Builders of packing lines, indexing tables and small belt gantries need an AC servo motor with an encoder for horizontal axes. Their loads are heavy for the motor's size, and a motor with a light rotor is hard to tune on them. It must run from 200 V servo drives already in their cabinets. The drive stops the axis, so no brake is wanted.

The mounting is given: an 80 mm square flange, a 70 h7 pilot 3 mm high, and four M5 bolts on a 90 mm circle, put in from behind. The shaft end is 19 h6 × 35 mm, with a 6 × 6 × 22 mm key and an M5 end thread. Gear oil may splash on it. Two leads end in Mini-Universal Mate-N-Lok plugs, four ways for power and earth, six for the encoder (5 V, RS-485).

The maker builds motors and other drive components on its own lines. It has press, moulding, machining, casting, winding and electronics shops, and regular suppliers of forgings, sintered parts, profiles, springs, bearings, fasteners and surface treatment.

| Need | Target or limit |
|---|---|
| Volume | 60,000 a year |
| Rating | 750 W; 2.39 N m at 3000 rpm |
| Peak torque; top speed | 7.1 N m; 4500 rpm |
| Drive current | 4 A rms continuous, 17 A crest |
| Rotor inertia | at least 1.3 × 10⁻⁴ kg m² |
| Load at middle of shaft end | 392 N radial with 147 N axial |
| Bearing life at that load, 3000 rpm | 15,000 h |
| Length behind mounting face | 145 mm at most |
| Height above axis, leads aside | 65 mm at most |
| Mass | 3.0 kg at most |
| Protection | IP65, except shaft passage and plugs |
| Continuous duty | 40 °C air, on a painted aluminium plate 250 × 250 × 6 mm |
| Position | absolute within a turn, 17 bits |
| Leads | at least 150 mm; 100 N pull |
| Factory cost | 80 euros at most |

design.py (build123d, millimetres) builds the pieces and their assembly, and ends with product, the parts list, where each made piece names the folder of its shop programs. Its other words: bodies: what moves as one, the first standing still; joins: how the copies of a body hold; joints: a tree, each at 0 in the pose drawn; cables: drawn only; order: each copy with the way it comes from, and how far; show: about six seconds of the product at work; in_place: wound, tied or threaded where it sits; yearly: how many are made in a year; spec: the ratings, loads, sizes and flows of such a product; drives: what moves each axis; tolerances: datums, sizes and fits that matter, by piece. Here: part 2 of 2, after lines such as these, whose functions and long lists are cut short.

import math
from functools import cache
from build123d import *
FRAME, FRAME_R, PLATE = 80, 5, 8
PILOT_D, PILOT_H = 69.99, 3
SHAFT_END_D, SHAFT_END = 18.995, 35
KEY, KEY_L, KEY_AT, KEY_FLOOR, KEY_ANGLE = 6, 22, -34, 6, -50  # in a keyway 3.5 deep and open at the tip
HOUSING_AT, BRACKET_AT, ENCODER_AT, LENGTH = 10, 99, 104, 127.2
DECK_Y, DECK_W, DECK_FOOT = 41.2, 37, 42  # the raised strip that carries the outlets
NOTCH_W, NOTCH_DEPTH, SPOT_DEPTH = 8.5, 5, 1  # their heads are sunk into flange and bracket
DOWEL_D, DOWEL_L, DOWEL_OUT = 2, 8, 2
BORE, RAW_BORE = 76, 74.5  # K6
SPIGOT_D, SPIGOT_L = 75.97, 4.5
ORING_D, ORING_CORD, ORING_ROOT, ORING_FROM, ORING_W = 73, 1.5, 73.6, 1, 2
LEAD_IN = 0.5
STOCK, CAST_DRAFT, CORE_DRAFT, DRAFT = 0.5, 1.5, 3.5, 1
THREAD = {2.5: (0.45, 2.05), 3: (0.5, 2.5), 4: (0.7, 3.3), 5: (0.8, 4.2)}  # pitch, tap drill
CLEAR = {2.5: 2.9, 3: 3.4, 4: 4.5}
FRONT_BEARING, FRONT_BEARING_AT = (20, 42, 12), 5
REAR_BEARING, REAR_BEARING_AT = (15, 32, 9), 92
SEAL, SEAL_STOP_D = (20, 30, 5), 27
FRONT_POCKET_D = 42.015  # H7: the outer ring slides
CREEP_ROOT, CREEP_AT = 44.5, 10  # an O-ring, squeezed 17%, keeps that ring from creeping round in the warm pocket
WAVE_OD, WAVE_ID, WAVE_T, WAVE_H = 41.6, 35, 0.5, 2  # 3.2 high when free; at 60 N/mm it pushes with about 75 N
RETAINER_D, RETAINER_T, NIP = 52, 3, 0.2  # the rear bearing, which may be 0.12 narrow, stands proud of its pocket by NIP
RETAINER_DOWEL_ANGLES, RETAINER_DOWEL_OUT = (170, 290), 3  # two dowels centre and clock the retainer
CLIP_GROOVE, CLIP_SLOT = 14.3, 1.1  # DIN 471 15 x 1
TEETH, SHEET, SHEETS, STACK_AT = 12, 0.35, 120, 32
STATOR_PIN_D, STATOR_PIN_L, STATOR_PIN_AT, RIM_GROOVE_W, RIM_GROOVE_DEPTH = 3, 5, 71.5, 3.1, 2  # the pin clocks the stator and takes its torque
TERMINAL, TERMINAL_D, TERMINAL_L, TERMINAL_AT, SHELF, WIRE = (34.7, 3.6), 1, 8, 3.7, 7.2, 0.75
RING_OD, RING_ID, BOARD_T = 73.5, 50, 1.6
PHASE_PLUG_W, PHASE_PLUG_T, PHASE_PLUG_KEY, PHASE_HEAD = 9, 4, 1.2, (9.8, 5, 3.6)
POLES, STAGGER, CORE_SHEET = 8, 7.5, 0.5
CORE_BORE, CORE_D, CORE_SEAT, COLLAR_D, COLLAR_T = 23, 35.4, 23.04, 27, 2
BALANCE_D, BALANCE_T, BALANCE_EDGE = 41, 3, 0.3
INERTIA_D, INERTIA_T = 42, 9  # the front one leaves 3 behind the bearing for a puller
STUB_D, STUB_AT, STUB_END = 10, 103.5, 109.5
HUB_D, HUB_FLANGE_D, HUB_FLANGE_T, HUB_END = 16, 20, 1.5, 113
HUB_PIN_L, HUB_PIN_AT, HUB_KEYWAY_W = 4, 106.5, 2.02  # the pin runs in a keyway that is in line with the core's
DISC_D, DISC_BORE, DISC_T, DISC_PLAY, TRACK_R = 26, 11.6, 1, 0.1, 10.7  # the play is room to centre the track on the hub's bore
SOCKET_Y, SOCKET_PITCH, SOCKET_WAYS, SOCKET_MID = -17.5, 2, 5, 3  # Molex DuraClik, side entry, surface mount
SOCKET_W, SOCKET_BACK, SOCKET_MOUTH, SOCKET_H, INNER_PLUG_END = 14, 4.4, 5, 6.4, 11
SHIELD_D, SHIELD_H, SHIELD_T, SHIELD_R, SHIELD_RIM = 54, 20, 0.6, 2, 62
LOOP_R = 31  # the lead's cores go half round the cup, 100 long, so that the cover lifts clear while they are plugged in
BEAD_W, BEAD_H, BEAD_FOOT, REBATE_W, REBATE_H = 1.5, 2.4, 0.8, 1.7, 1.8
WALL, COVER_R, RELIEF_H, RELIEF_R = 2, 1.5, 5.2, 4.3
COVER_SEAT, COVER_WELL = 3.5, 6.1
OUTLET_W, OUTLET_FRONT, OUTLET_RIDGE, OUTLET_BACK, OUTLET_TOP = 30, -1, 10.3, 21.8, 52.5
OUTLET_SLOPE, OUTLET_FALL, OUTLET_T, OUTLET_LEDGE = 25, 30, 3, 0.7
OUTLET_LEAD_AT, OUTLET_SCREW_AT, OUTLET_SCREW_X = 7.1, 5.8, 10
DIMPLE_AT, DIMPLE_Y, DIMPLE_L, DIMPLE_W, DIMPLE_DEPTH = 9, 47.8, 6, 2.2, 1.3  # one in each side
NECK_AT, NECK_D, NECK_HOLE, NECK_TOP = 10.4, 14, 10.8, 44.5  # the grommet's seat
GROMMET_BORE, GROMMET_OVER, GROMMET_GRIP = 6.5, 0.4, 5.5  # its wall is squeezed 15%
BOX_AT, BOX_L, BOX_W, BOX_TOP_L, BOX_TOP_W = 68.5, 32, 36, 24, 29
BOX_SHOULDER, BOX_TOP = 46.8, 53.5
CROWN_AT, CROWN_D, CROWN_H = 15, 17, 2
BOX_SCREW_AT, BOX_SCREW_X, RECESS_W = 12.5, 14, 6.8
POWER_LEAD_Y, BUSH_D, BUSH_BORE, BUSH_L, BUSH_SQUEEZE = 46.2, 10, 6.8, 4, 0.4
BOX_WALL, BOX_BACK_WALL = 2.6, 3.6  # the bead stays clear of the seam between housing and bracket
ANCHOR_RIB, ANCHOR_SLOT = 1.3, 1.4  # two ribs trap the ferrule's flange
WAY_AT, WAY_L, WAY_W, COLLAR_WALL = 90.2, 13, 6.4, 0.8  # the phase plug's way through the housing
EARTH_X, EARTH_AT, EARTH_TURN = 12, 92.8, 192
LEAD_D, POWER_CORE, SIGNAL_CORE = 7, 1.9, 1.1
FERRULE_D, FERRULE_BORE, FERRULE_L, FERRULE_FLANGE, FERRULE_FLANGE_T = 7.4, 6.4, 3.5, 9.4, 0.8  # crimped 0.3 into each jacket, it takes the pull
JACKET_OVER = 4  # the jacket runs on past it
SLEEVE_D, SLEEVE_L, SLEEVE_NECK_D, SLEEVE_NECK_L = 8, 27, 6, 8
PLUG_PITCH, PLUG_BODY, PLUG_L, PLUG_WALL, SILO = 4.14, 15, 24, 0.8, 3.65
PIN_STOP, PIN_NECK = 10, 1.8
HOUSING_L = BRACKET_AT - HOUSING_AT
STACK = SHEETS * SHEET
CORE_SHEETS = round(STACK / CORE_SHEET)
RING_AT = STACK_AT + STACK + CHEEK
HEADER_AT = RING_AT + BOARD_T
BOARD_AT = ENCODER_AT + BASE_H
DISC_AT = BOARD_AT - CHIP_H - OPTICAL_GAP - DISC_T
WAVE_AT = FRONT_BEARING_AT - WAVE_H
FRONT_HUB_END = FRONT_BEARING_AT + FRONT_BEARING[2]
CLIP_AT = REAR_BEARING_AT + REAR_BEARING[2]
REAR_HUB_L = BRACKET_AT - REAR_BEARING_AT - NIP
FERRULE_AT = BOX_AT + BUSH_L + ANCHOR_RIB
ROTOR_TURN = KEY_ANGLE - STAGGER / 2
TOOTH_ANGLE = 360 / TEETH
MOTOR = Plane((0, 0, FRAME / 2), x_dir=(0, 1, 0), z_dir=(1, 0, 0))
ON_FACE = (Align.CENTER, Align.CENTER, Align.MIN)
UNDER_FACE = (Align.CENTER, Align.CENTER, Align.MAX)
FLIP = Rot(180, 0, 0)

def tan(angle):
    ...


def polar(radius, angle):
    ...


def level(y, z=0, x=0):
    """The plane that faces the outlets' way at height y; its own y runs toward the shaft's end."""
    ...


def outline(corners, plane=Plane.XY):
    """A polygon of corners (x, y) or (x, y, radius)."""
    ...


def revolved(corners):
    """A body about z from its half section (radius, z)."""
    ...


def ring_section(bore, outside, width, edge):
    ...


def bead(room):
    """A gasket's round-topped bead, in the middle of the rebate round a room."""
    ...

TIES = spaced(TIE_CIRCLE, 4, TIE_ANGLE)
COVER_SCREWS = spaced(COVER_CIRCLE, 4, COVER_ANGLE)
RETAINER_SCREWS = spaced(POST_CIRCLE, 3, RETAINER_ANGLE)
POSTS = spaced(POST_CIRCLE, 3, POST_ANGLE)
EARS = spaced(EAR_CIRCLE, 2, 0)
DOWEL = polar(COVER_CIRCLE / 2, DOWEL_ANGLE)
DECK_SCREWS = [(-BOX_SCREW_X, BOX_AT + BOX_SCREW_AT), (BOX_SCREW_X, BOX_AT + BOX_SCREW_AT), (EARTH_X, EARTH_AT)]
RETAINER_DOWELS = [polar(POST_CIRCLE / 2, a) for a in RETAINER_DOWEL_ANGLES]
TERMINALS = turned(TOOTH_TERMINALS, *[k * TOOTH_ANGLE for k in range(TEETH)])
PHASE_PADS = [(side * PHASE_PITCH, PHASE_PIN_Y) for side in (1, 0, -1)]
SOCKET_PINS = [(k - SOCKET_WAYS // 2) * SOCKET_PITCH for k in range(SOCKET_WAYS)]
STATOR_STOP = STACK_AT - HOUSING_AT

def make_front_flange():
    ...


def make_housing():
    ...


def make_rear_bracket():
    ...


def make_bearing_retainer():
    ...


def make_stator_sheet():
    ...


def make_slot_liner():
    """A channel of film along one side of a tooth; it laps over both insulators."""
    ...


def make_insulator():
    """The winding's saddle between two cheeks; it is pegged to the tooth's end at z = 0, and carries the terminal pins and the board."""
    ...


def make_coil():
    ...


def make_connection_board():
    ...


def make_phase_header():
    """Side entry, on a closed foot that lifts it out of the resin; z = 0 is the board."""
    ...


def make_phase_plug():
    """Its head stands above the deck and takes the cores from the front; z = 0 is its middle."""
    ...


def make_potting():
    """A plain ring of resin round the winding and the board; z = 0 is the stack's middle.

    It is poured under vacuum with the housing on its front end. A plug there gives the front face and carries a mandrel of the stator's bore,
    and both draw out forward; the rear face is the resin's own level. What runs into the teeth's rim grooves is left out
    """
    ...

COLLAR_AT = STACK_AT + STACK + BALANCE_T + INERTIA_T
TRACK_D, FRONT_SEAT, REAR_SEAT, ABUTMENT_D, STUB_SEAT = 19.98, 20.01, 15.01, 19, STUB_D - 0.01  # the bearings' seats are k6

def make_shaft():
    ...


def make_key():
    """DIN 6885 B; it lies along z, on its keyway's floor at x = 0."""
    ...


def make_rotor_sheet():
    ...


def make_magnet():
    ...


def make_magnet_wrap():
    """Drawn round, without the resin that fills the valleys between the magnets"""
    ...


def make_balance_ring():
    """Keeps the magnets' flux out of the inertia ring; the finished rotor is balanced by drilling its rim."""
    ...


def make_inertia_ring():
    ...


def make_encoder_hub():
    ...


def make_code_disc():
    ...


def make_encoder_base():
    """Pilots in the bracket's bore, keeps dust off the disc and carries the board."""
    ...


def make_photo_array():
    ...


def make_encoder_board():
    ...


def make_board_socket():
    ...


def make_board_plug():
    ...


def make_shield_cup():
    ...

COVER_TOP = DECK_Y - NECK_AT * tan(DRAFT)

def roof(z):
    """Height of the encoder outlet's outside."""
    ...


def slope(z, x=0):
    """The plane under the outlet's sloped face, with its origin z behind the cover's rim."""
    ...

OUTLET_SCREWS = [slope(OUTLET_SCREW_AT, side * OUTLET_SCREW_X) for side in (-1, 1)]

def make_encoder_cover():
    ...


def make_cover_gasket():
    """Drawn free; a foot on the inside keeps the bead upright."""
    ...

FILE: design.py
def gable(drop_front, drop_back):
    """All that lies under the outlet's two slopes, each lowered by so much."""
    ridge = OUTLET_RIDGE + (drop_front - drop_back) / (tan(OUTLET_SLOPE) + tan(OUTLET_FALL))
    front, back = OUTLET_FRONT - 1, OUTLET_BACK + 1
    eaves = roof(front) - drop_front
    with BuildPart() as body:
        extrude(outline([(0, front), (eaves, front), (eaves + (ridge - front) * tan(OUTLET_SLOPE), ridge), (roof(back) - drop_back, back), (0, back)], Plane.YZ),
                amount=OUTLET_W, both=True)
    return body.part


OUTLET_DROP = roof(0) - slope(0).origin.Y


def outlet_block(side, end, radius, drop_front, drop_back):
    """The outlet's plan, set in at the sides and ends, from the cover's top up to the slopes."""
    with BuildPart() as block:
        with BuildSketch(level(FRAME / 2, (OUTLET_FRONT + OUTLET_BACK) / 2)):
            RectangleRounded(OUTLET_W - 2 * side, OUTLET_BACK - OUTLET_FRONT - 2 * end, radius)
        extrude(amount=OUTLET_TOP - FRAME / 2 + 1, taper=DRAFT)
        add(gable(drop_front, drop_back), mode=Mode.INTERSECT)
    return block.part


def outlet_room():
    return outlet_block(WALL + 0.2, WALL, 0.8, OUTLET_DROP, WALL + 0.3)


COVER_DECK = Plane((0, DECK_Y + 0.1, 0), x_dir=(1, 0, 0), z_dir=(0, 1, tan(DRAFT)))


def dimple(side):
    """From the floor of one of the outlet's dimples outward."""
    with BuildPart() as core:
        with BuildSketch(Plane.YZ.offset(side * (OUTLET_W / 2 - DIMPLE_DEPTH))), Locations((DIMPLE_Y, DIMPLE_AT)):
            SlotOverall(DIMPLE_L, DIMPLE_W, rotation=90 - OUTLET_SLOPE)
        extrude(amount=side * OUTLET_W)
    return core.part


def make_outlet_clamp():
    """A hood over the neck; its two screws press the grommet onto the lead."""
    with BuildPart() as clamp:
        add(outlet_block(OUTLET_LEDGE, 0, 0.6, 0, 0))
        add(outlet_block(0, 0, 0.6, OUTLET_DROP, 0))
        add(outlet_room(), mode=Mode.SUBTRACT)
        split(bisect_by=COVER_DECK, keep=Keep.TOP)
        add([dimple(-1), dimple(1)], mode=Mode.SUBTRACT)
        shift = OUTLET_T / 2 * math.sin(math.radians(OUTLET_SLOPE))
        with BuildSketch(level(NECK_TOP - 1)):  # upright openings that clear the slanted lead and screws
            with Locations((0, shift - OUTLET_LEAD_AT)):
                SlotOverall(LEAD_D + 0.8, LEAD_D + 0.3, rotation=90)
            with Locations(*[(side * OUTLET_SCREW_X, shift - OUTLET_SCREW_AT) for side in (-1, 1)]):
                SlotOverall(3.5, 2.5, rotation=90)
        extrude(amount=OUTLET_TOP - NECK_TOP + 2, taper=-DRAFT, mode=Mode.SUBTRACT)
    return clamp.part


def make_encoder_grommet():
    """Drawn free: wider than its seat, tighter than the lead, and 0.8 higher than the hood; z runs along the lead."""
    with BuildPart() as plug:
        with Locations(level(COVER_TOP - 0.5, NECK_AT)):
            add(revolved([(0, 0), (NECK_D / 2 - 0.3, 0), (NECK_D / 2 + GROMMET_OVER, 2 * LEAD_IN), (NECK_D / 2 + GROMMET_OVER, 2 * PLATE), (0, 2 * PLATE)]))
        add(gable(OUTLET_DROP - 0.8, WALL - 0.5), mode=Mode.INTERSECT)
    with BuildPart() as grommet:
        add(slope(OUTLET_LEAD_AT).to_local_coords(plug.part))
        Hole(GROMMET_BORE / 2)
        with Locations((0, 0, -GROMMET_GRIP)):  # the ferrule's seat: a pull on the lead packs the rubber against the hood
            Cylinder(FERRULE_FLANGE / 2, PLATE, align=UNDER_FACE, mode=Mode.SUBTRACT)
    return grommet.part


def box_block(inset):
    """The power box's form, set in by a wall; z is the height above its foot, and its front lies at y = 0."""
    shoulder, top = BOX_SHOULDER - DECK_Y - inset / 3, BOX_TOP - DECK_Y - inset
    with BuildPart() as block:
        for z, width, length in ((0, BOX_W, BOX_L), (shoulder, BOX_W - 0.3, BOX_L - 0.15), (top, BOX_TOP_W + inset * 0.8, BOX_TOP_L + inset * 0.6)):
            front = inset + z * tan(CAST_DRAFT)
            with BuildSketch(Plane.XY.offset(z)), Locations((0, -front)):
                RectangleRounded(width - 2 * inset, length - inset - front, 0.6, align=(Align.CENTER, Align.MAX))
        loft(ruled=True)
        ball = (CROWN_D**2 / 4 + CROWN_H**2) / (2 * CROWN_H) - inset
        with BuildSketch(Plane.XZ.offset(CROWN_AT)):
            with Locations((0, top + CROWN_H - ball)):
                Circle(ball)
            with Locations((0, top - 0.3)):
                Rectangle(CROWN_D / 2 - inset / 2, CROWN_D, align=(Align.MIN, Align.MIN), mode=Mode.INTERSECT)
        revolve(axis=Axis((0, -CROWN_AT, 0), (0, 0, 1)))
    return block.part


def arch(d, height, y=0):
    """A round-topped section about the power lead, which lies at that height."""
    with BuildSketch(Plane.XZ.offset(-y)) as section:
        with BuildLine():
            foot = d / 2 + height * tan(DRAFT)
            ThreePointArc((d / 2, height), (0, height + d / 2), (-d / 2, height))
            Polyline((-d / 2, height), (-foot, 0), (foot, 0), (d / 2, height))
        make_face()
    return section.sketch


def box_recesses(width, z):
    with BuildSketch(Plane.XY.offset(z)) as plan:
        with Locations(*[(side * (BOX_SCREW_X + 4), -BOX_SCREW_AT) for side in (-1, 1)]):
            SlotCenterToCenter(8, width)
    return plan.sketch


def box_plan(grow=0):
    """The room within the box's rim, which leaves both screws outside the seal."""
    with BuildSketch() as plan:
        with Locations((0, -BOX_WALL)):
            Rectangle(BOX_W - 2 * BOX_WALL, BOX_L - BOX_WALL - BOX_BACK_WALL, align=(Align.CENTER, Align.MAX))
        add(box_recesses(RECESS_W + BOX_WALL, 0), mode=Mode.SUBTRACT)
        fillet(plan.vertices().filter_by(lambda v: abs(v.X) > BOX_SCREW_X + 1), 1)
        if grow:
            offset(amount=grow)
    return plan.sketch


def saddle_pocket(d, middle, length):
    """An arch over the lead, between two drafted faces."""
    with BuildPart() as pocket:
        with BuildSketch(), Locations((0, -middle)):
            Rectangle(BOX_W, length)
        extrude(amount=BOX_TOP - DECK_Y, taper=DRAFT)
        extrude(arch(d, POWER_LEAD_Y - DECK_Y), amount=BOX_L, mode=Mode.INTERSECT)
    return pocket.part


def box_room():
    slot = FERRULE_AT - BOX_AT + FERRULE_FLANGE_T / 2 + 0.15
    saddle = slot + ANCHOR_SLOT / 2 + ANCHOR_RIB
    with BuildPart() as room:
        extrude(box_plan(), amount=BOX_TOP - DECK_Y + CROWN_H)
        draft(room.faces().sort_by(Axis.Z)[1:-1], Plane.XY, DRAFT)
        add(box_block(WALL), mode=Mode.INTERSECT)
        with BuildSketch():  # the saddle over bush and ferrule
            Rectangle(BUSH_D + 3, 2 * saddle)
        extrude(amount=BOX_TOP - DECK_Y + CROWN_H, taper=-DRAFT, mode=Mode.SUBTRACT)
        extrude(arch(FERRULE_D + 0.2, POWER_LEAD_Y - DECK_Y), amount=saddle + 1)
        add(saddle_pocket(BUSH_D - 2 * BUSH_SQUEEZE, 0, 2 * BUSH_L))
        add(saddle_pocket(FERRULE_FLANGE + 0.4, slot, ANCHOR_SLOT))
        extrude(box_plan(REBATE_W), amount=REBATE_H)
    return room.part


BOX_SCREWS = [(side * BOX_SCREW_X, -BOX_SCREW_AT) for side in (-1, 1)]


def make_power_box():
    with BuildPart() as box:
        add(box_block(0))
        add(box_room(), mode=Mode.SUBTRACT)
        extrude(box_recesses(RECESS_W, BOX_SHOULDER - DECK_Y - 0.3), amount=PLATE, taper=-DRAFT, mode=Mode.SUBTRACT)
        with Locations(*BOX_SCREWS):
            Cone(CLEAR[3] / 2, CLEAR[3] / 2 + 0.1, BOX_SHOULDER - DECK_Y, align=ON_FACE, mode=Mode.SUBTRACT)
    return box.part


def make_power_grommet():
    """The box's gasket: a bead round a web, with the lead's bush on it and a collar that places it in the housing's way; drawn free."""
    way = (0, BOX_AT - WAY_AT)
    with BuildPart() as grommet:
        add(bead(box_plan))
        extrude(box_plan(REBATE_W / 2), amount=BEAD_FOOT)
        extrude(arch(BUSH_D, POWER_LEAD_Y - DECK_Y, 0.7), amount=BUSH_L + 0.7)
        with BuildSketch(Plane.XZ), Locations((0, POWER_LEAD_Y - DECK_Y)):
            Circle(BUSH_BORE / 2)
        extrude(amount=BUSH_L, both=True, mode=Mode.SUBTRACT)
        with BuildSketch(), Locations(way):
            SlotOverall(WAY_L, WAY_W)
        extrude(amount=BORE / 2 - DECK_Y)
        with BuildSketch():
            with Locations(way):
                SlotOverall(WAY_L - 2 * COLLAR_WALL, WAY_W - 2 * COLLAR_WALL)
            with Locations((0, BOX_AT - FERRULE_AT - 0.7)):  # room for the ferrule's flange
                RectangleRounded(7, 2.4, 0.8)
            with Locations((0, BOX_BACK_WALL - BOX_L + 0.2)):  # and for the earth tag
                RectangleRounded(BOX_W / 2 - BOX_WALL - 0.2, 7.2, 1, align=(Align.MIN, Align.MIN))
        extrude(amount=PLATE, both=True, mode=Mode.SUBTRACT)
    return grommet.part


# ---------------------------------------------------------------- bought parts

def ways(columns):
    return [((k - (columns - 1) / 2) * PLUG_PITCH, side * PLUG_PITCH / 2) for side in (1, -1) for k in range(columns)]


def make_plug(columns):
    """Two rows of ways; the cores enter at z = 0 and the latch lies toward +y."""
    wide, high = columns * PLUG_PITCH + 2 * PLUG_WALL, 2 * PLUG_PITCH + 2 * PLUG_WALL
    with BuildPart() as plug:
        with BuildSketch():
            RectangleRounded(wide, high, 0.6)
        extrude(amount=PLUG_BODY)
        Box(wide + 0.8, high + 0.8, 1, align=ON_FACE)
        with BuildSketch(), Locations(*ways(columns)):
            RectangleRounded(SILO, SILO, 0.5)
        extrude(amount=PLUG_L)
        chamfer(plug.edges().group_by(Axis.Z)[-1], 0.2)
        latch = [(0, 10), (1.6, 10), (1.8, 4), (3, 4), (2.6, 20.5), (1.8, 20.5), (0.8, 18.5), (1.6, 18.5), (1.6, 12), (0, 12)]
        extrude(outline([(high / 2 + y, z) for y, z in latch], Plane.YZ), amount=2, both=True)
        with Locations(*ways(columns)):
            Box(3.4, 3.4, PIN_STOP, align=ON_FACE, mode=Mode.SUBTRACT)
            Hole(PIN_NECK / 2)
            with Locations((0, 0, PIN_STOP + PIN_NECK)):
                Cylinder(1.4, PLUG_L, align=ON_FACE, mode=Mode.SUBTRACT)
    return plug.part


def make_crimp_pin():
    """Barrel, neck, lance and pin; z = 0 is its stop in the plug."""
    return revolved([(0, -1), (1.05, -1), (1.05, -5), (1.2, -5), (1.2, 0), (PIN_NECK / 2, 0), (PIN_NECK / 2, PIN_NECK), (1.22, PIN_NECK), (0.55, 6), (0.55, 12, 0.5), (0, 12)])


def make_shrink_sleeve():
    step = SLEEVE_L - SLEEVE_NECK_L
    return revolved([(LEAD_D / 2, 0), (SLEEVE_D / 2, 0), (SLEEVE_D / 2, step - 1.5, 2), (SLEEVE_NECK_D / 2, step + 1, 2), (SLEEVE_NECK_D / 2, SLEEVE_L),
                     (SLEEVE_NECK_D / 2 - 0.5, SLEEVE_L), (SLEEVE_NECK_D / 2 - 0.5, step + 1), (LEAD_D / 2, step - 1.5)])


def make_ferrule():
    """As crimped, with a bell at each mouth; the flange lies at z = 0 and faces the way out."""
    bore, mouth = FERRULE_BORE / 2, LEAD_D / 2
    return revolved([(mouth, 0), (FERRULE_FLANGE / 2, 0), (FERRULE_FLANGE / 2, FERRULE_FLANGE_T), (FERRULE_D / 2, FERRULE_FLANGE_T), (FERRULE_D / 2, FERRULE_L),
                     (mouth, FERRULE_L), (bore, FERRULE_L - 0.6), (bore, 0.6)])


TAG_T, TAG_EYE, TAG_NECK, TAG_L, TAG_BARREL, LOCK_WASHER_T = 0.8, 5.5, 4.9, 9.7, 3.4, 0.4


def make_earth_tag():
    with BuildPart() as tag:
        with BuildSketch():
            Circle(TAG_EYE / 2)
            Rectangle(TAG_NECK + 0.5, 2.8, align=(Align.MIN, Align.CENTER))
            Circle(3.2 / 2, mode=Mode.SUBTRACT)
        extrude(amount=TAG_T)
        with BuildSketch(Plane.YZ.offset(TAG_NECK)), Locations((0, TAG_BARREL / 2 + 0.02)):
            Circle(TAG_BARREL / 2)
            Circle(POWER_CORE / 2, mode=Mode.SUBTRACT)
        extrude(amount=TAG_L - TAG_NECK)
    return tag.part


def make_inner_ring(bore, outside, width):
    depth = outside - bore
    with BuildPart() as ring:
        add(revolved(ring_section(bore, bore + 0.32 * depth, width, 0.3)))
        with Locations((0, 0, width / 2)):
            Torus((bore + outside) / 4, 0.145 * depth + 0.02, mode=Mode.SUBTRACT)
    return ring.part


def make_outer_ring(bore, outside, width):
    """Its balls and shields are drawn as part of it"""
    depth = outside - bore
    with BuildPart() as ring:
        add(revolved(ring_section(bore + 0.32 * depth + 0.1, outside, width, 0.3)))
        with Locations((0, 0, 0), (0, 0, width)):
            Cylinder(outside / 2 - 0.12 * depth, 0.6, mode=Mode.SUBTRACT)
        with Locations((0, 0, width / 2)), PolarLocations((bore + outside) / 4, 9):
            Sphere(0.145 * depth, rotation=(0, 0, 180))
    return ring.part


def make_shaft_seal():
    """The open side, with the garter spring, lies at z = 0 and faces the driven machine's oil; the rubber rim is 0.2 over its bore."""
    a, b, w = SEAL[0] / 2, SEAL[1] / 2 + 0.1, SEAL[2]
    with BuildPart() as seal:
        add(revolved([(b - 0.4, 0), (b, 0.5), (b, w - 0.5), (b - 0.4, w), (a + 1.1, w), (a + 1, w - 1.4), (a - 0.1, 1.4), (a + 1.1, 0.3), (a + 1.8, 0.3),
                      (a + 1.8, 1), (a + 1.5, 1.2), (a + 1.6, w - 1.4), (b - 1.7, w - 1.4), (b - 1.7, 0)]))
        with Locations((0, 0, 1.7)):
            Torus(a + 1.8, 0.5)
    return seal.part


def make_wave_washer():
    wave = (WAVE_H + 0.3 - WAVE_T) / 2  # drawn 0.3 into the bearing's outer ring, which it presses
    rims = [Edge.make_spline([(*polar(d / 2, a), wave + polar(wave, 3 * a)[0]) for a in range(0, 360, 10)], periodic=True) for d in (WAVE_ID, WAVE_OD)]
    with BuildPart() as washer:
        extrude(Face.make_surface_from_curves(*rims), amount=WAVE_T, dir=(0, 0, 1))
    return washer.part


def make_circlip():
    with BuildPart() as clip:
        with BuildSketch():
            with Locations((0, 0.45)):
                Circle(CLIP_GROOVE / 2 + 1.75)
            with Locations((-3.3, -8.2), (3.3, -8.2)):
                RectangleRounded(3.4, 4, 1.2)
                Circle(0.85, mode=Mode.SUBTRACT)
            Circle(CLIP_GROOVE / 2, mode=Mode.SUBTRACT)
            Rectangle(3.3, CLIP_GROOVE, align=(Align.CENTER, Align.MAX), mode=Mode.SUBTRACT)
        extrude(amount=1)
    return clip.part


def make_oring(bore):
    with BuildPart() as ring:
        Torus((bore + ORING_CORD) / 2, ORING_CORD / 2)
    return ring.part


def make_pin(d, length):
    with BuildPart() as pin:
        Cylinder(d / 2, length, align=ON_FACE)
        chamfer(pin.edges().filter_by(GeomType.CIRCLE), d / 10)
    return pin.part


def make_terminal_pin():
    """Four ribs of a straight knurl cut their way into the insulator's hole, which the shank itself only fills."""
    with BuildPart() as pin:
        add(make_pin(TERMINAL_D, TERMINAL_L))
        with BuildSketch(Plane.XY.offset(0.7)), PolarLocations(TERMINAL_D / 2, 4):
            RegularPolygon(0.1, 4)
        extrude(amount=2.5)
    return pin.part


def shank(d, length):
    return [(0, -length), (0.38 * d, -length), (d / 2, 0.12 * d - length)]


def make_cap_screw(d, length):
    head, key = {3: (5.5, 2.5), 4: (7, 3)}[d]
    with BuildPart() as screw:
        add(revolved([*shank(d, length), (d / 2, 0), (head / 2, 0), (head / 2, d, d / 10), (0, d)]))
        with BuildSketch(Plane.XY.offset(d)):
            RegularPolygon(key / 2, 6, major_radius=False)
        extrude(amount=-0.55 * d, mode=Mode.SUBTRACT)
    return screw.part


def make_sunk_screw(d, length):
    with BuildPart() as screw:
        add(revolved([*shank(d, length), (d / 2, -0.62 * d), (1.12 * d, 0), (0, 0)]))
        with BuildSketch():
            RegularPolygon(d / 3, 6, major_radius=False)
        extrude(amount=-0.44 * d, mode=Mode.SUBTRACT)
    return screw.part


def make_pan_screw(d, length, pointed=False):
    head, high = {2.2: (4.2, 1.8), 2.5: (5, 2.1), 3: (5.6, 2.4)}[d]
    tip = [(0, -length), (0.1 * d, -length), (d / 2, 0.8 * d - length)] if pointed else shank(d, length)
    with BuildPart() as screw:
        add(revolved([*tip, (d / 2, 0), (head / 2, 0), (head / 2, high, 0.55 * high), (0, high)]))
        with BuildSketch(Plane.XY.offset(high)):
            Rectangle(0.55 * head, 0.12 * head)
            Rectangle(0.12 * head, 0.55 * head)
        extrude(amount=-0.55 * high, mode=Mode.SUBTRACT)
    return screw.part


EARTH_SCREW_L = 6


def make_earth_screw():
    """Its captive washer is drawn with the teeth pressed flat, under the head at z = 0."""
    with BuildPart() as screw:
        add(make_pan_screw(3, EARTH_SCREW_L))
        with BuildSketch():
            Circle(6 / 2)
            with PolarLocations(6 / 2, 6):
                Rectangle(1.5, 1.2, mode=Mode.SUBTRACT)
        extrude(amount=-LOCK_WASHER_T)
    return screw.part


# ---------------------------------------------------------------- places and leads

def at(station, place=(0, 0), turn=0):
    return MOTOR.location * Pos(*place, station) * Rot(0, 0, turn)


def on_deck(x, station, y=DECK_Y):
    return MOTOR.location * level(y, station, x).location


def magnet_angle(row, pole):
    return ROTOR_TURN + row * STAGGER + pole * 360 / POLES


def aimed(origin, way, side):
    """A place whose z runs along way, and whose x lies toward side."""
    way, side = Vector(way).normalized(), Vector(side)
    return Plane(origin, x_dir=side - way * side.dot(way), z_dir=way).location


def node(place, point, way):
    """A cable's point and direction, given in the coordinates of a place."""
    plane = Plane(place)
    return ["frame", list(plane.from_local_coords(point)), list((plane.from_local_coords(way) - plane.origin).normalized())]


def run(first, points, last):
    """A smooth run between two nodes, through points on the way."""
    path = [Vector(p) for p in (first[1], *points, last[1])]
    return [first, *[["frame", list(b), list(((b - a).normalized() + (c - b).normalized()).normalized())] for a, b, c in zip(path, path[1:], path[2:])], last]


def cable(d, colour, *through):
    return {"d": d, "finish": f"{colour} plastic", "through": list(through)}


OUTLET = at(ENCODER_AT) * slope(OUTLET_LEAD_AT).location
EARTH = on_deck(EARTH_X, EARTH_AT) * Rot(0, 0, EARTH_TURN)
POWER_SLEEVE = aimed((-47, -70, 18), (-1, 0, -0.06), (0, 0, 1))
ENCODER_SLEEVE = aimed((-44.5, 26, 56.3), (-0.65, 0.12, -0.74), (0, 1, 0))
POWER_PLUG = aimed((-85.5, -50, 15.2), (0.02, 0.9, -0.44), (-0.92, 0, -0.38))

ENCODER_PLUG = aimed((-59.7, 30, PLUG_L + 0.3), (0.03, 0, -1), (-1, 0, 0))
POWER_RUN = [(54, -1, 86.8), (37, -8, 89.3), (22.5, -20, 88.5), (15.5, -34, 84), (13.5, -46, 75.5), (10.5, -54, 64), (4, -60, 51), (-6, -65, 38.5), (-18, -68, 28.5), (-32, -70, 21)]
ENCODER_RUN = [(95.5, 2, 103.5), (80, 4, 108.5), (65, 6, 110.5), (50, 8, 109.5), (36, 11, 106.5), (17.5, 14, 99.5), (0, 18, 90), (-18.5, 21, 78.5), (-34, 24, 66.5)]
POWER_BOWS = [(-80, -60.5, 19), (-83, -58.5, 21.5), (-79.5, -59.5, 16), (-82, -61.5, 15.5)]  # the bare cores, between sleeve and plug
SIGNAL_BOWS = [(-56.5, 28, 30.5), (-60.5, 27, 30), (-60.5, 32, 30), (-65, 32, 30.5), (-66, 28, 30)]
EARTH_LOOP = [(-6.5, 43.6, 85.5), (-9, 43.2, 90.5), (-4.5, 43.1, 95.2)]  # round the phase plug, 30 long against the phases' 6: the last core to go taut
POWER_STRIP, ENCODER_STRIP, SLEEVE_STRIP = FERRULE_AT + FERRULE_L + JACKET_OVER, -GROMMET_GRIP - FERRULE_L - JACKET_OVER, SLEEVE_L - SLEEVE_NECK_L - 4  # where the jackets end
JACKET = "#2b2b2e"
POWER_COLOURS = ["#e0305a", "white", "black", "#8fb52e"]  # U, V, W, earth
SIGNAL_COLOURS = ["white", "black", "#6aa8ee", "#6a2a80", "black"]  # 5 V, 0 V, data, inverted data, shield
POWER_WAYS = ways(2)
SIGNAL_WAYS = [ways(3)[k] for k in (3, 4, 1, 2, 5)]
UP, DOWN = (0, 0, 1), (0, 0, -1)


def bare_core(sleeve, place, bow, plug, way):
    """From the jacket's end, through the sleeve's neck and a bow, to its pin in the plug."""
    return [node(sleeve, (*place, SLEEVE_STRIP), UP), *run(node(sleeve, (*place, SLEEVE_L - 1), UP), [bow], node(plug, (*way, 1), UP)), node(plug, (*way, PIN_STOP - 1), UP)]


def power_lead():
    jacket = [node(at(POWER_STRIP), (0, POWER_LEAD_Y, 0), DOWN),
              *run(node(at(BOX_AT - 1), (0, POWER_LEAD_Y, 0), DOWN), POWER_RUN, node(POWER_SLEEVE, (0, 0, 0), UP)), node(POWER_SLEEVE, (0, 0, SLEEVE_STRIP), UP)]
    cables = [cable(LEAD_D, JACKET, *jacket)]
    for colour, (x, y) in zip(POWER_COLOURS, PHASE_PADS):
        cables.append(cable(POWER_CORE, colour, node(at(POWER_STRIP - 1), (0.65 * x, POWER_LEAD_Y + 0.5, 0), UP),
                            *[node(at(z), (x, POWER_LEAD_Y, 0), UP) for z in (WAY_AT - PHASE_HEAD[1] / 2, WAY_AT + 1)]))
    mouth, crimp = (node(EARTH, (x, 0, TAG_BARREL / 2), (-1, 0, 0)) for x in (TAG_L, TAG_NECK))
    cables.append(cable(POWER_CORE, POWER_COLOURS[3], *run(node(at(POWER_STRIP - 1), (-1, POWER_LEAD_Y - 1.7, 0), (-0.4, 0, 1)), map(MOTOR.from_local_coords, EARTH_LOOP), mouth), crimp))
    for colour, way, bow, angle in zip(POWER_COLOURS, POWER_WAYS, POWER_BOWS, (-45, 45, 135, 225)):
        cables.append(cable(POWER_CORE, colour, *bare_core(POWER_SLEEVE, polar(1.4, angle), bow, POWER_PLUG, way)))
    return cables


def encoder_lead():
    jacket = [node(OUTLET, (0, 0, ENCODER_STRIP), UP),
              *run(node(OUTLET, (0, 0, 1), UP), ENCODER_RUN, node(ENCODER_SLEEVE, (0, 0, 0), UP)), node(ENCODER_SLEEVE, (0, 0, SLEEVE_STRIP), UP)]
    cables = [cable(LEAD_D, JACKET, *jacket)]
    plug, back = at(BOARD_AT + BOARD_T + SOCKET_MID), SOCKET_Y - INNER_PLUG_END
    for colour, x, way, bow, angle in zip(SIGNAL_COLOURS, SOCKET_PINS, SIGNAL_WAYS, SIGNAL_BOWS, (90, 162, 18, 306, 234)):
        out, along = polar(SIGNAL_CORE, angle)  # the core's place in the bundle
        loop = [node(plug, (*polar(LOOP_R + out, a), along), (*polar(1, a - 90), 0)) for a in (70, 35, 0, -30, -60)]
        cables.append(cable(SIGNAL_CORE, colour, node(OUTLET, (out, along, ENCODER_STRIP + 1), DOWN), *loop,
                            node(plug, (x + 4, back - 5 + x / 4, along), (-1, 0, 0)), *[node(plug, (x, back + y, 0), (0, 1, 0)) for y in (0, 2)]))
        cables.append(cable(SIGNAL_CORE, colour, *bare_core(ENCODER_SLEEVE, polar(1.6, angle), bow, ENCODER_PLUG, way)))
    return cables


if __name__ == "__main__":
    stator_sheet, liner, insulator, coil = make_stator_sheet(), make_slot_liner(), make_insulator(), make_coil()
    rotor_sheet, magnet, balance_ring = make_rotor_sheet(), make_magnet(), make_balance_ring()
    inertia_ring, terminal, ferrule = make_inertia_ring(), make_terminal_pin(), make_ferrule()
    oring, dowel, pin, sleeve = make_oring(ORING_D), make_pin(DOWEL_D, DOWEL_L), make_crimp_pin(), make_shrink_sleeve()
    body_screw, cover_screw = make_cap_screw(4, 12), make_cap_screw(3, 8)
    teeth = [k * TOOTH_ANGLE for k in range(TEETH)]
    groove = ORING_FROM + ORING_W / 2
    assembly = Compound(children=[
        at(HOUSING_AT) * make_housing(),  # Housing-1
        at(0) * make_front_flange(),  # Front flange-1
        at(BRACKET_AT) * make_rear_bracket(),  # Rear bracket-1
        *[at(NOTCH_DEPTH, p) * FLIP * body_screw for p in TIES],  # Body screw
        *[at(ENCODER_AT - SPOT_DEPTH, p) * body_screw for p in TIES],  # Body screw
        *[at(z, DOWEL) * dowel for z in (HOUSING_AT - DOWEL_OUT, BRACKET_AT + DOWEL_OUT - DOWEL_L)],  # Dowel
        *[at(BRACKET_AT - REAR_HUB_L - RETAINER_DOWEL_OUT, p) * dowel for p in RETAINER_DOWELS],  # Dowel
        on_deck(0, STATOR_PIN_AT, DECK_Y - STATOR_PIN_L) * make_pin(STATOR_PIN_D, STATOR_PIN_L),  # Stator pin-1
        *[at(z) * oring for z in (HOUSING_AT + groove, BRACKET_AT - groove)],  # O-ring
        *[at(STACK_AT + k * SHEET, turn=a) * stator_sheet for a in teeth for k in range(SHEETS)],  # Stator sheet
        *[at(STACK_AT + STACK / 2, turn=a) * side * liner for side in (Pos(), FLIP) for a in teeth],  # Slot liner
        *[at(STACK_AT, turn=a) * FLIP * insulator for a in teeth],  # Insulator
        *[at(STACK_AT + STACK, turn=a) * insulator for a in teeth],  # Insulator
        *[at(STACK_AT + STACK / 2, turn=a) * coil for a in teeth],  # Coil
        *[at(STACK_AT + STACK + TERMINAL_AT, p) * terminal for p in TERMINALS],  # Terminal pin
        at(RING_AT) * make_connection_board(),  # Connection board-1
        at(HEADER_AT) * make_phase_header(),  # Phase header-1
        at(WAY_AT) * make_phase_plug(),  # Phase plug-1
        at(STACK_AT + STACK / 2) * make_potting(),  # Potting-1
        at(0, turn=KEY_ANGLE) * make_shaft(),  # Shaft-1
        at(KEY_AT, polar(KEY_FLOOR, KEY_ANGLE), KEY_ANGLE) * make_key(),  # Key-1
        *[at(STACK_AT + k * CORE_SHEET, turn=ROTOR_TURN) * rotor_sheet for k in range(CORE_SHEETS // 2)],  # Rotor sheet
        *[at(STACK_AT + (k + 1) * CORE_SHEET, turn=ROTOR_TURN + STAGGER) * FLIP * rotor_sheet for k in range(CORE_SHEETS // 2, CORE_SHEETS)],  # Rotor sheet
        *[at(STACK_AT + row * STACK / 2, turn=magnet_angle(row, k)) * magnet for row in (0, 1) for k in range(POLES)],  # Magnet
        at(STACK_AT) * make_magnet_wrap(),  # Magnet wrap-1
        *[at(z) * balance_ring for z in (STACK_AT - BALANCE_T, STACK_AT + STACK)],  # Balance ring
        *[at(z) * inertia_ring for z in (STACK_AT - BALANCE_T - INERTIA_T, COLLAR_AT - INERTIA_T)],  # Inertia ring
        at(FRONT_BEARING_AT) * make_inner_ring(*FRONT_BEARING),  # Front bearing inner-1
        at(FRONT_BEARING_AT) * make_outer_ring(*FRONT_BEARING),  # Front bearing outer-1
        at(REAR_BEARING_AT) * make_inner_ring(*REAR_BEARING),  # Rear bearing inner-1
        at(REAR_BEARING_AT) * make_outer_ring(*REAR_BEARING),  # Rear bearing outer-1
        at(CREEP_AT + ORING_W / 2) * make_oring(FRONT_BEARING[1]),  # Bearing O-ring-1
        at(WAVE_AT) * make_wave_washer(),  # Wave washer-1
        at(-PILOT_H) * make_shaft_seal(),  # Shaft seal-1
        at(CLIP_AT) * make_circlip(),  # Circlip-1
        at(REAR_BEARING_AT - RETAINER_T) * make_bearing_retainer(),  # Bearing retainer-1
        *[at(ENCODER_AT - 0.09, p) * make_sunk_screw(3, 16) for p in RETAINER_SCREWS],  # Retainer screw
        at(ENCODER_AT) * make_encoder_base(),  # Encoder base-1
        at(ENCODER_AT, turn=KEY_ANGLE) * make_encoder_hub(),  # Encoder hub-1
        at(HUB_PIN_AT, polar(HUB_D / 2 - HUB_PIN_L, KEY_ANGLE), KEY_ANGLE) * Rot(0, 90, 0) * make_pin(DOWEL_D, HUB_PIN_L),  # Hub pin-1
        at(DISC_AT) * make_code_disc(),  # Code disc-1
        at(HUB_END) * make_cap_screw(3, 10),  # Hub screw-1
        at(BOARD_AT) * make_encoder_board(),  # Encoder board-1
        at(BOARD_AT, (TRACK_R, 0)) * make_photo_array(),  # Photo array-1
        at(BOARD_AT + BOARD_T, (0, SOCKET_Y)) * make_board_socket(),  # Board socket-1
        at(BOARD_AT + BOARD_T, (0, SOCKET_Y)) * make_board_plug(),  # Board plug-1
        *[at(BOARD_AT + BOARD_T, p) * make_pan_screw(2.5, 16) for p in POSTS],  # Board screw
        at(ENCODER_AT) * make_shield_cup(),  # Shield cup-1
        *[at(ENCODER_AT + SHIELD_T, p) * make_pan_screw(2.5, 5) for p in EARS],  # Shield screw
        at(ENCODER_AT) * make_cover_gasket(),  # Cover gasket-1
        at(ENCODER_AT) * make_encoder_cover(),  # Encoder cover-1
        *[at(ENCODER_AT + COVER_SEAT, p) * cover_screw for p in COVER_SCREWS],  # Cover screw
        OUTLET * make_encoder_grommet(),  # Encoder grommet-1
        at(ENCODER_AT) * make_outlet_clamp(),  # Outlet clamp-1
        *[at(ENCODER_AT) * p.offset(OUTLET_T).location * make_pan_screw(2.2, 9.5, pointed=True) for p in OUTLET_SCREWS],  # Clamp screw
        on_deck(0, BOX_AT) * make_power_grommet(),  # Power grommet-1
        on_deck(0, BOX_AT) * make_power_box(),  # Power box-1
        *[on_deck(x, z, BOX_SHOULDER - 0.3) * make_pan_screw(3, 10) for x, z in DECK_SCREWS[:2]],  # Box screw
        EARTH * make_earth_tag(),  # Earth tag-1
        EARTH * Pos(0, 0, TAG_T + LOCK_WASHER_T) * make_earth_screw(),  # Earth screw-1
        at(FERRULE_AT, (0, POWER_LEAD_Y)) * ferrule,  # Lead ferrule-1
        OUTLET * Pos(0, 0, -GROMMET_GRIP) * FLIP * ferrule,  # Lead ferrule-2
        POWER_SLEEVE * sleeve,  # Shrink sleeve-1
        ENCODER_SLEEVE * sleeve,  # Shrink sleeve-2
        POWER_PLUG * make_plug(2),  # Power plug-1
        ENCODER_PLUG * make_plug(3),  # Encoder plug-1
        *[POWER_PLUG * Pos(*p, PIN_STOP) * pin for p in POWER_WAYS],  # Crimp pin
        *[ENCODER_PLUG * Pos(*p, PIN_STOP) * pin for p in SIGNAL_WAYS],  # Crimp pin
    ])


# ---------------------------------------------------------------- product

FRONT, REAR, ABOVE, BELOW = [-1, 0, 0], [1, 0, 0], [0, 0, 1], [0, 0, -1]


def copies(piece, count, first=1):
    return [f"{piece}-{first + k}" for k in range(count)]


def put(names, way=None, travel=20):
    step = {"put": [names] if isinstance(names, str) else names}
    return {**step, "from": list(way), "travel": travel} if way else step


def group(name, *steps):
    return {"group": name, "steps": list(steps)}


def stacked(sheets):
    return [put(sheets[0]), *[put(name, REAR, 2) for name in sheets[1:]]]


def made(folder, material, finish):
    return {"folder": folder, "material": material, "finish": finish}


def bought(name, material, finish, grams, **more):
    return {"bought": name, "material": material, "finish": finish, "grams": grams, **more}


def fit(drawn, z, under, over):
    """A round seat on a piece's axis; its limits are microns from the nearest whole size, as ISO 286 gives them."""
    return {"at": [0, 0, z], "d": drawn, "size": [round(round(drawn) + limit / 1000 - drawn, 3) for limit in (under, over)]}


TOOTH_STACKS = [copies("Stator sheet", SHEETS, 1 + k * SHEETS) for k in range(TEETH)]
CORE_STACKS = [copies("Rotor sheet", CORE_SHEETS // 2, 1 + row * CORE_SHEETS // 2) for row in (0, 1)]
BLACK, NYLON = "#26262a plastic", "#e6e1cf plastic"
# C3 leaves the balls their play on the tight seats of a warm shaft
FRONT_BEARING_TYPE = "deep groove ball bearing 6004-2Z/C3, 20 x 42 x 12, 9.36 kN, polyurea grease"
REAR_BEARING_TYPE = "deep groove ball bearing 6002-2Z/C3, 15 x 32 x 9, 5.85 kN, polyurea grease"

product = {
    "name": "AC servo motor 750 W with encoder",
    "yearly": 60000,
    "pieces": {
        "Housing": made("housing", "aluminium 6063-T6", "anodised aluminium"),
        "Front flange": made("front_flange", "aluminium A380", "aluminium"),
        "Rear bracket": made("rear_bracket", "aluminium A380", "aluminium"),
        "Bearing retainer": made("bearing_retainer", "mild steel S235", "zinc steel"),
        "Stator sheet": made("stator_sheet", "electrical steel M270-35A", "steel"),
        "Insulator": made("insulator", "PBT-GF30 V0", "white plastic"),
        "Connection board": made("connection_board", "FR4", "green"),
        "Shaft": made("shaft", "steel C45", "bright steel"),
        "Rotor sheet": made("rotor_sheet", "electrical steel M400-50A", "steel"),
        "Balance ring": made("balance_ring", "brass C260", "brass"),
        "Inertia ring": made("inertia_ring", "free-cutting steel 11SMnPb30", "blackened steel"),
        "Encoder hub": made("encoder_hub", "aluminium 6061-T6", "aluminium"),
        "Encoder base": made("encoder_base", "PPS-GF40", BLACK),
        "Encoder board": made("encoder_board", "FR4", "green"),
        "Shield cup": made("shield_cup", "steel DC01", "zinc steel"),
        "Cover gasket": made("cover_gasket", "rubber NBR", "black rubber"),
        "Encoder cover": made("encoder_cover", "PBT-GF30 V0", BLACK),
        "Encoder grommet": made("encoder_grommet", "rubber NBR", "black rubber"),
        "Outlet clamp": made("outlet_clamp", "PBT-GF30 V0", BLACK),
        "Power grommet": made("power_grommet", "rubber NBR", "black rubber"),
        "Power box": made("power_box", "PBT-GF30 V0", BLACK),
        # paper, wire, resin and tape are bought as stock and take their shape in the winding shop, which cuts and folds the paper as it feeds it
        "Slot liner": bought("aramid slot insulation paper 0.25 x 47.4, class H, from the roll", "aramid paper", "#efe9d6 plastic", 0.2),
        "Coil": bought("enamelled copper winding wire 0.75 mm, grade 1, class F, 53 turns", "copper", "copper", 25.8),
        "Potting": bought("epoxy potting resin, class F", "epoxy resin", "clear", 72),
        "Terminal pin": bought("knurled coil terminal pin 1.0 x 8, 1.2 over its ribs, tinned brass", "brass, tinned", "tinned", 0.05),
        "Magnet": bought("NdFeB N48SH arc magnet 13.5 x 3 x 21, nickel plated", "neodymium", "nickel", 5.5),
        "Magnet wrap": bought("glass fibre and epoxy banding tape 0.25 mm", "glass fibre", "#cfc79a plastic", 2.7),
        "Front bearing inner": bought(FRONT_BEARING_TYPE, "steel", "bright steel", 21),
        "Front bearing outer": bought(FRONT_BEARING_TYPE, "steel", "bright steel", 48),
        "Rear bearing inner": bought(REAR_BEARING_TYPE, "steel", "bright steel", 9),
        "Rear bearing outer": bought(REAR_BEARING_TYPE, "steel", "bright steel", 22),
        "Wave washer": bought("wave spring washer for bearing 6004, 41.6 x 35 x 0.5, 75 N", "spring steel", "bright steel", 1.6, flexible=True),
        "Shaft seal": bought("rotary shaft seal 20 x 30 x 5, type A, nbr", "rubber", "black rubber", 4),
        "Circlip": bought("shaft circlip DIN 471 15 x 1, groove 14.3 x 1.1", "spring steel", "blackened spring steel", 0.7, flexible=True),
        "O-ring": {"bought": "ORING 73x1.5"},
        "Bearing O-ring": {"bought": "ORING 42x1.5"},
        "Dowel": {"bought": "ISO2338 2x8"},
        "Stator pin": {"bought": "ISO2338 3x5"},
        "Hub pin": {"bought": "ISO2338 2x4"},
        "Key": bought("square-ended parallel key DIN6885 B 6 x 6 x 22, steel C45", "steel C45", "bright steel", 6.2),
        "Body screw": {"bought": "ISO4762 M4x12", "finish": "blackened steel"},
        "Cover screw": {"bought": "ISO4762 M3x8", "finish": "blackened steel"},
        "Hub screw": {"bought": "ISO4762 M3x10"},
        "Retainer screw": {"bought": "ISO10642 M3x16"},
        "Board screw": {"bought": "ISO7045 M2.5x16"},
        "Shield screw": {"bought": "ISO7045 M2.5x5"},
        "Box screw": {"bought": "ISO7045 M3x10", "finish": "blackened steel"},
        "Earth screw": bought("pan head screw M3x6 with captive toothed lock washer (SEMS)", "steel", "zinc steel", 0.8,
                              threads=[{"male": True, "d": 3, "pitch": THREAD[3][0], "from": [0, 0, -LOCK_WASHER_T], "to": [0, 0, -EARTH_SCREW_L]}]),
        "Clamp screw": {"bought": "TAPPING 2.2x9.5", "finish": "blackened steel"},
        "Earth tag": bought("bare crimp ring terminal R1.25-3, M3, 0.25-1.65 mm2", "copper, tinned", "tinned", 0.5),
        "Code disc": bought("reflective glass code disc 26 x 11.6 x 1, 256 lines and an absolute track", "glass", "clear", 1.1),
        "Photo array": bought("reflective optical encoder chip iC-PZ2656 (emitter, phased array, 22-bit interpolator), 125 C, QFN-32", "epoxy", "black plastic", 0.06),
        "Board socket": bought("Molex DuraClik five-way side-entry header connector 502352-0500, surface mount, 125 C", "PA9T", NYLON, 0.7),
        "Board plug": bought("Molex DuraClik ISL five-way plug connector 560123-0500, with its crimp terminals, 125 C", "PBT", NYLON, 0.6),
        "Phase header": bought("keyed three-way side-entry power header connector for potting, 3.0 pitch, 600 V 8.5 A, 125 C", "LCP", BLACK, 0.9),
        "Phase plug": bought("keyed three-way angled power plug connector, 3.0 pitch, with its crimp terminals, 600 V 8.5 A, 125 C", "LCP", NYLON, 1.1),
        "Power plug": bought("Mini-Universal Mate-N-Lok plug housing 172167-1, four ways, 600 V 9 A", "PA6", NYLON, 1.3),
        "Encoder plug": bought("Mini-Universal Mate-N-Lok plug housing 172168-1, six ways", "PA6", NYLON, 1.8),
        "Crimp pin": bought("Mini-Universal Mate-N-Lok crimp pin terminal", "brass, tinned", "tinned", 0.15),
        "Shrink sleeve": bought("heat-shrink sleeve 9.5 x 27, polyolefin", "polyolefin", f"{JACKET} plastic", 0.3, flexible=True),
        "Lead ferrule": bought("flanged crimp ferrule, strain relief for 7 mm cable, 9.4 x 3.5, 150 N", "brass, tinned", "tinned", 0.5),
    },
    "bodies": {
        "frame": ["Housing-1"],
        "rotor": ["Shaft-1", "Key-1", *copies("Rotor sheet", CORE_SHEETS), *copies("Magnet", 2 * POLES), "Magnet wrap-1", *copies("Balance ring", 2), *copies("Inertia ring", 2),
                  "Front bearing inner-1", "Rear bearing inner-1", "Circlip-1", "Encoder hub-1", "Hub pin-1", "Code disc-1", "Hub screw-1"],
    },
    "joins": [
        *[[a, b, "glue"] for stack in TOOTH_STACKS + CORE_STACKS for a, b in zip(stack, stack[1:])],  # bonding varnish
        *[[TOOTH_STACKS[k - 1][n], TOOTH_STACKS[k][n], "weld"] for k in range(TEETH) for n in range(26, SHEETS - 26, 22)],  # laser spots on the outer rim only, not across the faces
        *[[f"Coil-{k % TEETH + 1}", f"{piece}-{k + 1}", "tie"] for piece in ("Slot liner", "Insulator") for k in range(2 * TEETH)],
        *[[f"Terminal pin-{k + 1}", f"Insulator-{TEETH + k // 2 + 1}", "press"] for k in range(2 * TEETH)],
        *[[f"Terminal pin-{k + 1}", f"Coil-{k // 2 + 1}", "solder"] for k in range(2 * TEETH)],
        *[[name, "Connection board-1", "solder"] for name in (*copies("Terminal pin", 2 * TEETH), "Phase header-1")],
        *[["Potting-1", name, "glue"] for name in ("Housing-1", "Connection board-1", *copies("Coil", TEETH))],
        *[[name, "Shaft-1", "press"] for name in (*copies("Rotor sheet", CORE_SHEETS), *copies("Balance ring", 2), *copies("Inertia ring", 2), "Front bearing inner-1", "Rear bearing inner-1", "Key-1")],
        *[[name, f"Balance ring-{row + 1}", "glue"] for row in (0, 1) for name in copies("Magnet", POLES, 1 + row * POLES)],
        *[["Magnet wrap-1", name, "glue"] for name in copies("Magnet", 2 * POLES)],
        # pins are m6 in reamed holes, and are drawn at their nominal size
        *[[name, "Housing-1", "press"] for name in (*copies("Dowel", 2), "Stator pin-1")],
        *[[name, "Rear bracket-1", "press"] for name in copies("Dowel", 2, 3)],
        ["Hub pin-1", "Encoder hub-1", "press"],
        ["Shaft seal-1", "Front flange-1", "press"],
        ["Code disc-1", "Encoder hub-1", "glue"],
        ["Hub screw-1", "Shaft-1", "glue"],
        *[[name, "Housing-1", "glue"] for name in copies("Body screw", 8) + copies("Box screw", 2)],
        *[[name, "Rear bracket-1", "glue"] for name in copies("Cover screw", 4) + copies("Board screw", 3) + copies("Shield screw", 2)],
        *[[name, "Bearing retainer-1", "glue"] for name in copies("Retainer screw", 3)],  # tightened to 0.35 N m, 450 N each
        ["Board plug-1", "Board socket-1", "press"], ["Phase plug-1", "Phase header-1", "press"],  # the connectors' locks
        *[[name, "Encoder board-1", "solder"] for name in ("Photo array-1", "Board socket-1")],
        *[[name, "Power plug-1", "snap"] for name in copies("Crimp pin", 4)],
        *[[name, "Encoder plug-1", "snap"] for name in copies("Crimp pin", 5, 5)],
    ],
    "tolerances": {
        "Shaft": {"datums": [[0, STUB_D / 2 - 2, STUB_END], [0, CORE_SEAT / 2, STACK_AT]],
                  "features": [fit(SHAFT_END_D, -SHAFT_END / 2, -13, 0),  # h6
                               fit(TRACK_D, 0, -41, -20),  # f7: the front bearing passes over the seal's track
                               fit(FRONT_SEAT, FRONT_BEARING_AT + 1, 2, 15), fit(REAR_SEAT, REAR_BEARING_AT + 1, 1, 12),  # k6
                               fit(CORE_SEAT, STACK_AT, 35, 48)]},  # s6
        "Inertia ring": {"features": [{"at": [0, 0, INERTIA_T / 2], "size": "H7"}]},
        "Balance ring": {"features": [{"at": [0, 0, BALANCE_T / 2], "size": "H7"}]},
        "Rotor sheet": {"features": [fit(CORE_BORE, CORE_SHEET / 2, -30, 30)]},
        "Front flange": {"features": [fit(PILOT_D, -PILOT_H / 2, -30, 0),  # h7
                                      *[fit(FRONT_POCKET_D, z, 0, 25) for z in (FRONT_BEARING_AT, FRONT_HUB_END - 1)]]},  # H7, on both sides of the O-ring
        "Housing": {"features": [fit(BORE, z, -15, 4) for z in (SPIGOT_L, STATOR_STOP + STACK / 2, HOUSING_L - SPIGOT_L)]},  # K6, bored in one pass
    },
    "joints": [{"name": "shaft", "type": "hinge", "on": "frame", "moves": "rotor", "at": [FRONT_BEARING_AT + FRONT_BEARING[2] / 2, 0, FRAME / 2], "axis": FRONT}],
    "drives": [{"joint": "shaft", "by": ["Coil-1", "Magnet-1"], "rated": 2.39, "peak": 7.1, "speed": 4500 * 6, "brake": False}],
    # Supply; both rails come from the servo drive in its cabinet, which also holds the fuses, the current limit, the overload trip and the stop circuit:
    #   200 V three-phase, 4 A rms, 17 A crest: power plug 1, 2, 3 - red, white, black 0.75 mm2 - phase plug and header - connection board - twelve coils in star
    #   earth: power plug 4 - green-yellow 0.75 mm2 - earth tag on the housing
    #   5 V, 0.1 A: encoder plug - white and black - board socket 1, 2 - encoder chip and 3.3 V regulator
    #   position: encoder chip - controller - RS-485 driver - board socket 3, 4 - light blue and violet - the drive's encoder input; the shield is on 5
    # The cores bear 150 C, the jackets 105.
    "cables": power_lead() + encoder_lead(),
    "order": [
        put("Housing-1"),
        put("Dowel-1", FRONT), put("Dowel-2", REAR), put("Stator pin-1", ABOVE),
        *[group(f"tooth {k}", *stacked(stack), *[put(f"Slot liner-{k + n * TEETH}", (0, *polar(1, (k - 1) * TOOTH_ANGLE + side)), 10) for n, side in enumerate((90, -90))],
                put(f"Insulator-{k}", FRONT, 30), put(f"Insulator-{k + TEETH}", REAR, 30), put(copies("Terminal pin", 2, 2 * k - 1), REAR), {"put": [f"Coil-{k}"], "in_place": "wound"})
          for k, stack in enumerate(TOOTH_STACKS, 1)],
        group("star board", put("Connection board-1"), put("Phase header-1", REAR)),
        group("stator", put("@tooth 1"), *[put(f"@tooth {k + 1}", REAR, 70) for k in range(1, TEETH)], put("@star board", REAR)),
        put("@stator", REAR, 90),  # into the housing at 120 C, along its pin
        {"put": ["Potting-1"], "in_place": "poured"},  # silicone plugs keep it out of the box's two threads
        put("Power grommet-1", ABOVE), put("Lead ferrule-1", ABOVE), put("Phase plug-1", ABOVE), put("Earth tag-1", ABOVE), put("Earth screw-1", ABOVE),
        put("Power box-1", ABOVE), put(copies("Box screw", 2), ABOVE),
        group("flange", put("Front flange-1"), put("Wave washer-1", REAR), put("Bearing O-ring-1", REAR), put("O-ring-1", REAR)),
        put("@flange", FRONT, 30), put(copies("Body screw", 4), FRONT),
        group("front core", *stacked(CORE_STACKS[0])),
        group("rear core", *stacked(CORE_STACKS[1])),
        group("bracket", put("Rear bracket-1"), put(copies("Dowel", 2, 3), FRONT), put(["Rear bearing inner-1", "Rear bearing outer-1"], FRONT),
              put("Bearing retainer-1", FRONT), put(copies("Retainer screw", 3), REAR, 25), put("O-ring-2", FRONT)),
        group("rotor", put("Shaft-1"), put("Inertia ring-2", FRONT, 125), put("Balance ring-2", FRONT, 115), put("@rear core", FRONT, 115), put("@front core", FRONT, 95),
              *[put(f"Magnet-{1 + row * POLES + k}", (0, *polar(1, magnet_angle(row, k))), 15) for row in (1, 0) for k in range(POLES)],
              put("Balance ring-1", FRONT, 75), put("Inertia ring-1", FRONT, 70), {"put": ["Magnet wrap-1"], "in_place": "wound"},
              put(["Front bearing inner-1", "Front bearing outer-1"], FRONT, 60),
              put("@bracket", REAR, 25), put("Circlip-1", REAR)),  # the press bears on the inner ring, through the bracket's bore
        put("@rotor", REAR, 145),  # between the centres of a fixture that takes the magnets' pull
        put(copies("Body screw", 4, 5), REAR), put("Shaft seal-1", FRONT, 45), put("Key-1", (0, *polar(1, KEY_ANGLE))),
        put("Encoder base-1", REAR),
        # under a camera, the disc's track is centred on the hub's bore within 0.01, with its zero on the pin, before the glue is cured
        group("disc", put("Encoder hub-1"), put("Hub pin-1", (0, *polar(1, KEY_ANGLE))), put("Code disc-1", REAR)), put("@disc", REAR), put("Hub screw-1", REAR),
        group("board", put("Encoder board-1"), put("Photo array-1", FRONT), put("Board socket-1", REAR)), put("@board", REAR),
        put(copies("Board screw", 3), REAR, 25),
        group("bush", put("Encoder grommet-1"), put("Lead ferrule-2", -Plane(OUTLET).z_dir, 10)),
        group("cover", put("Encoder cover-1"), put("Cover gasket-1", FRONT), put("@bush", ABOVE)),
        # once plugged in, the motor is spun so that the chip corrects what is left of the eccentricity; then 2 A from U to V holds the rotor, and that angle is stored as the pole position
        put("Board plug-1", BELOW),
        put("Shield cup-1", REAR, 25), put(copies("Shield screw", 2), REAR, 25),
        put("@cover", REAR, 30), put(copies("Cover screw", 4), REAR, 30),
        put("Outlet clamp-1", ABOVE), put(copies("Clamp screw", 2), Plane(OUTLET).z_dir),
        {"put": copies("Shrink sleeve", 2), "in_place": "threaded"},
        put("Power plug-1", ABOVE), put(copies("Crimp pin", 4), -Plane(POWER_PLUG).z_dir, 25),
        put("Encoder plug-1", FRONT), put(copies("Crimp pin", 5, 5), -Plane(ENCODER_PLUG).z_dir, 25),
    ],
    "show": [{"move": {"shaft": 90}, "seconds": 0.7}, {"move": {"shaft": 180}, "seconds": 0.7}, {"move": {"shaft": -90}, "seconds": 1},
             {"move": {"shaft": 1350}, "seconds": 3, "steady": True}, {"move": {"shaft": 1440}, "seconds": 0.6}],
    # IP65 holds for the body, not for the shaft's passage or the plugs; the loads are those of a motor that is bolted on by its flange
    "spec": {"grams": 2500, "volts": 200, "watts": 750, "ip": 65, "mates": [["Front flange-1", "PCD 90"]],
             "loads": [{"on": "Shaft-1", "newtons": 392, "way": [0, 0, -1], "at": [-SHAFT_END / 2, 0, FRAME / 2]},
                       {"on": "Shaft-1", "newtons": 147, "way": REAR, "at": [-SHAFT_END, 0, FRAME / 2]}, {"joint": "shaft", "newton_metres": 7.1}]},
}
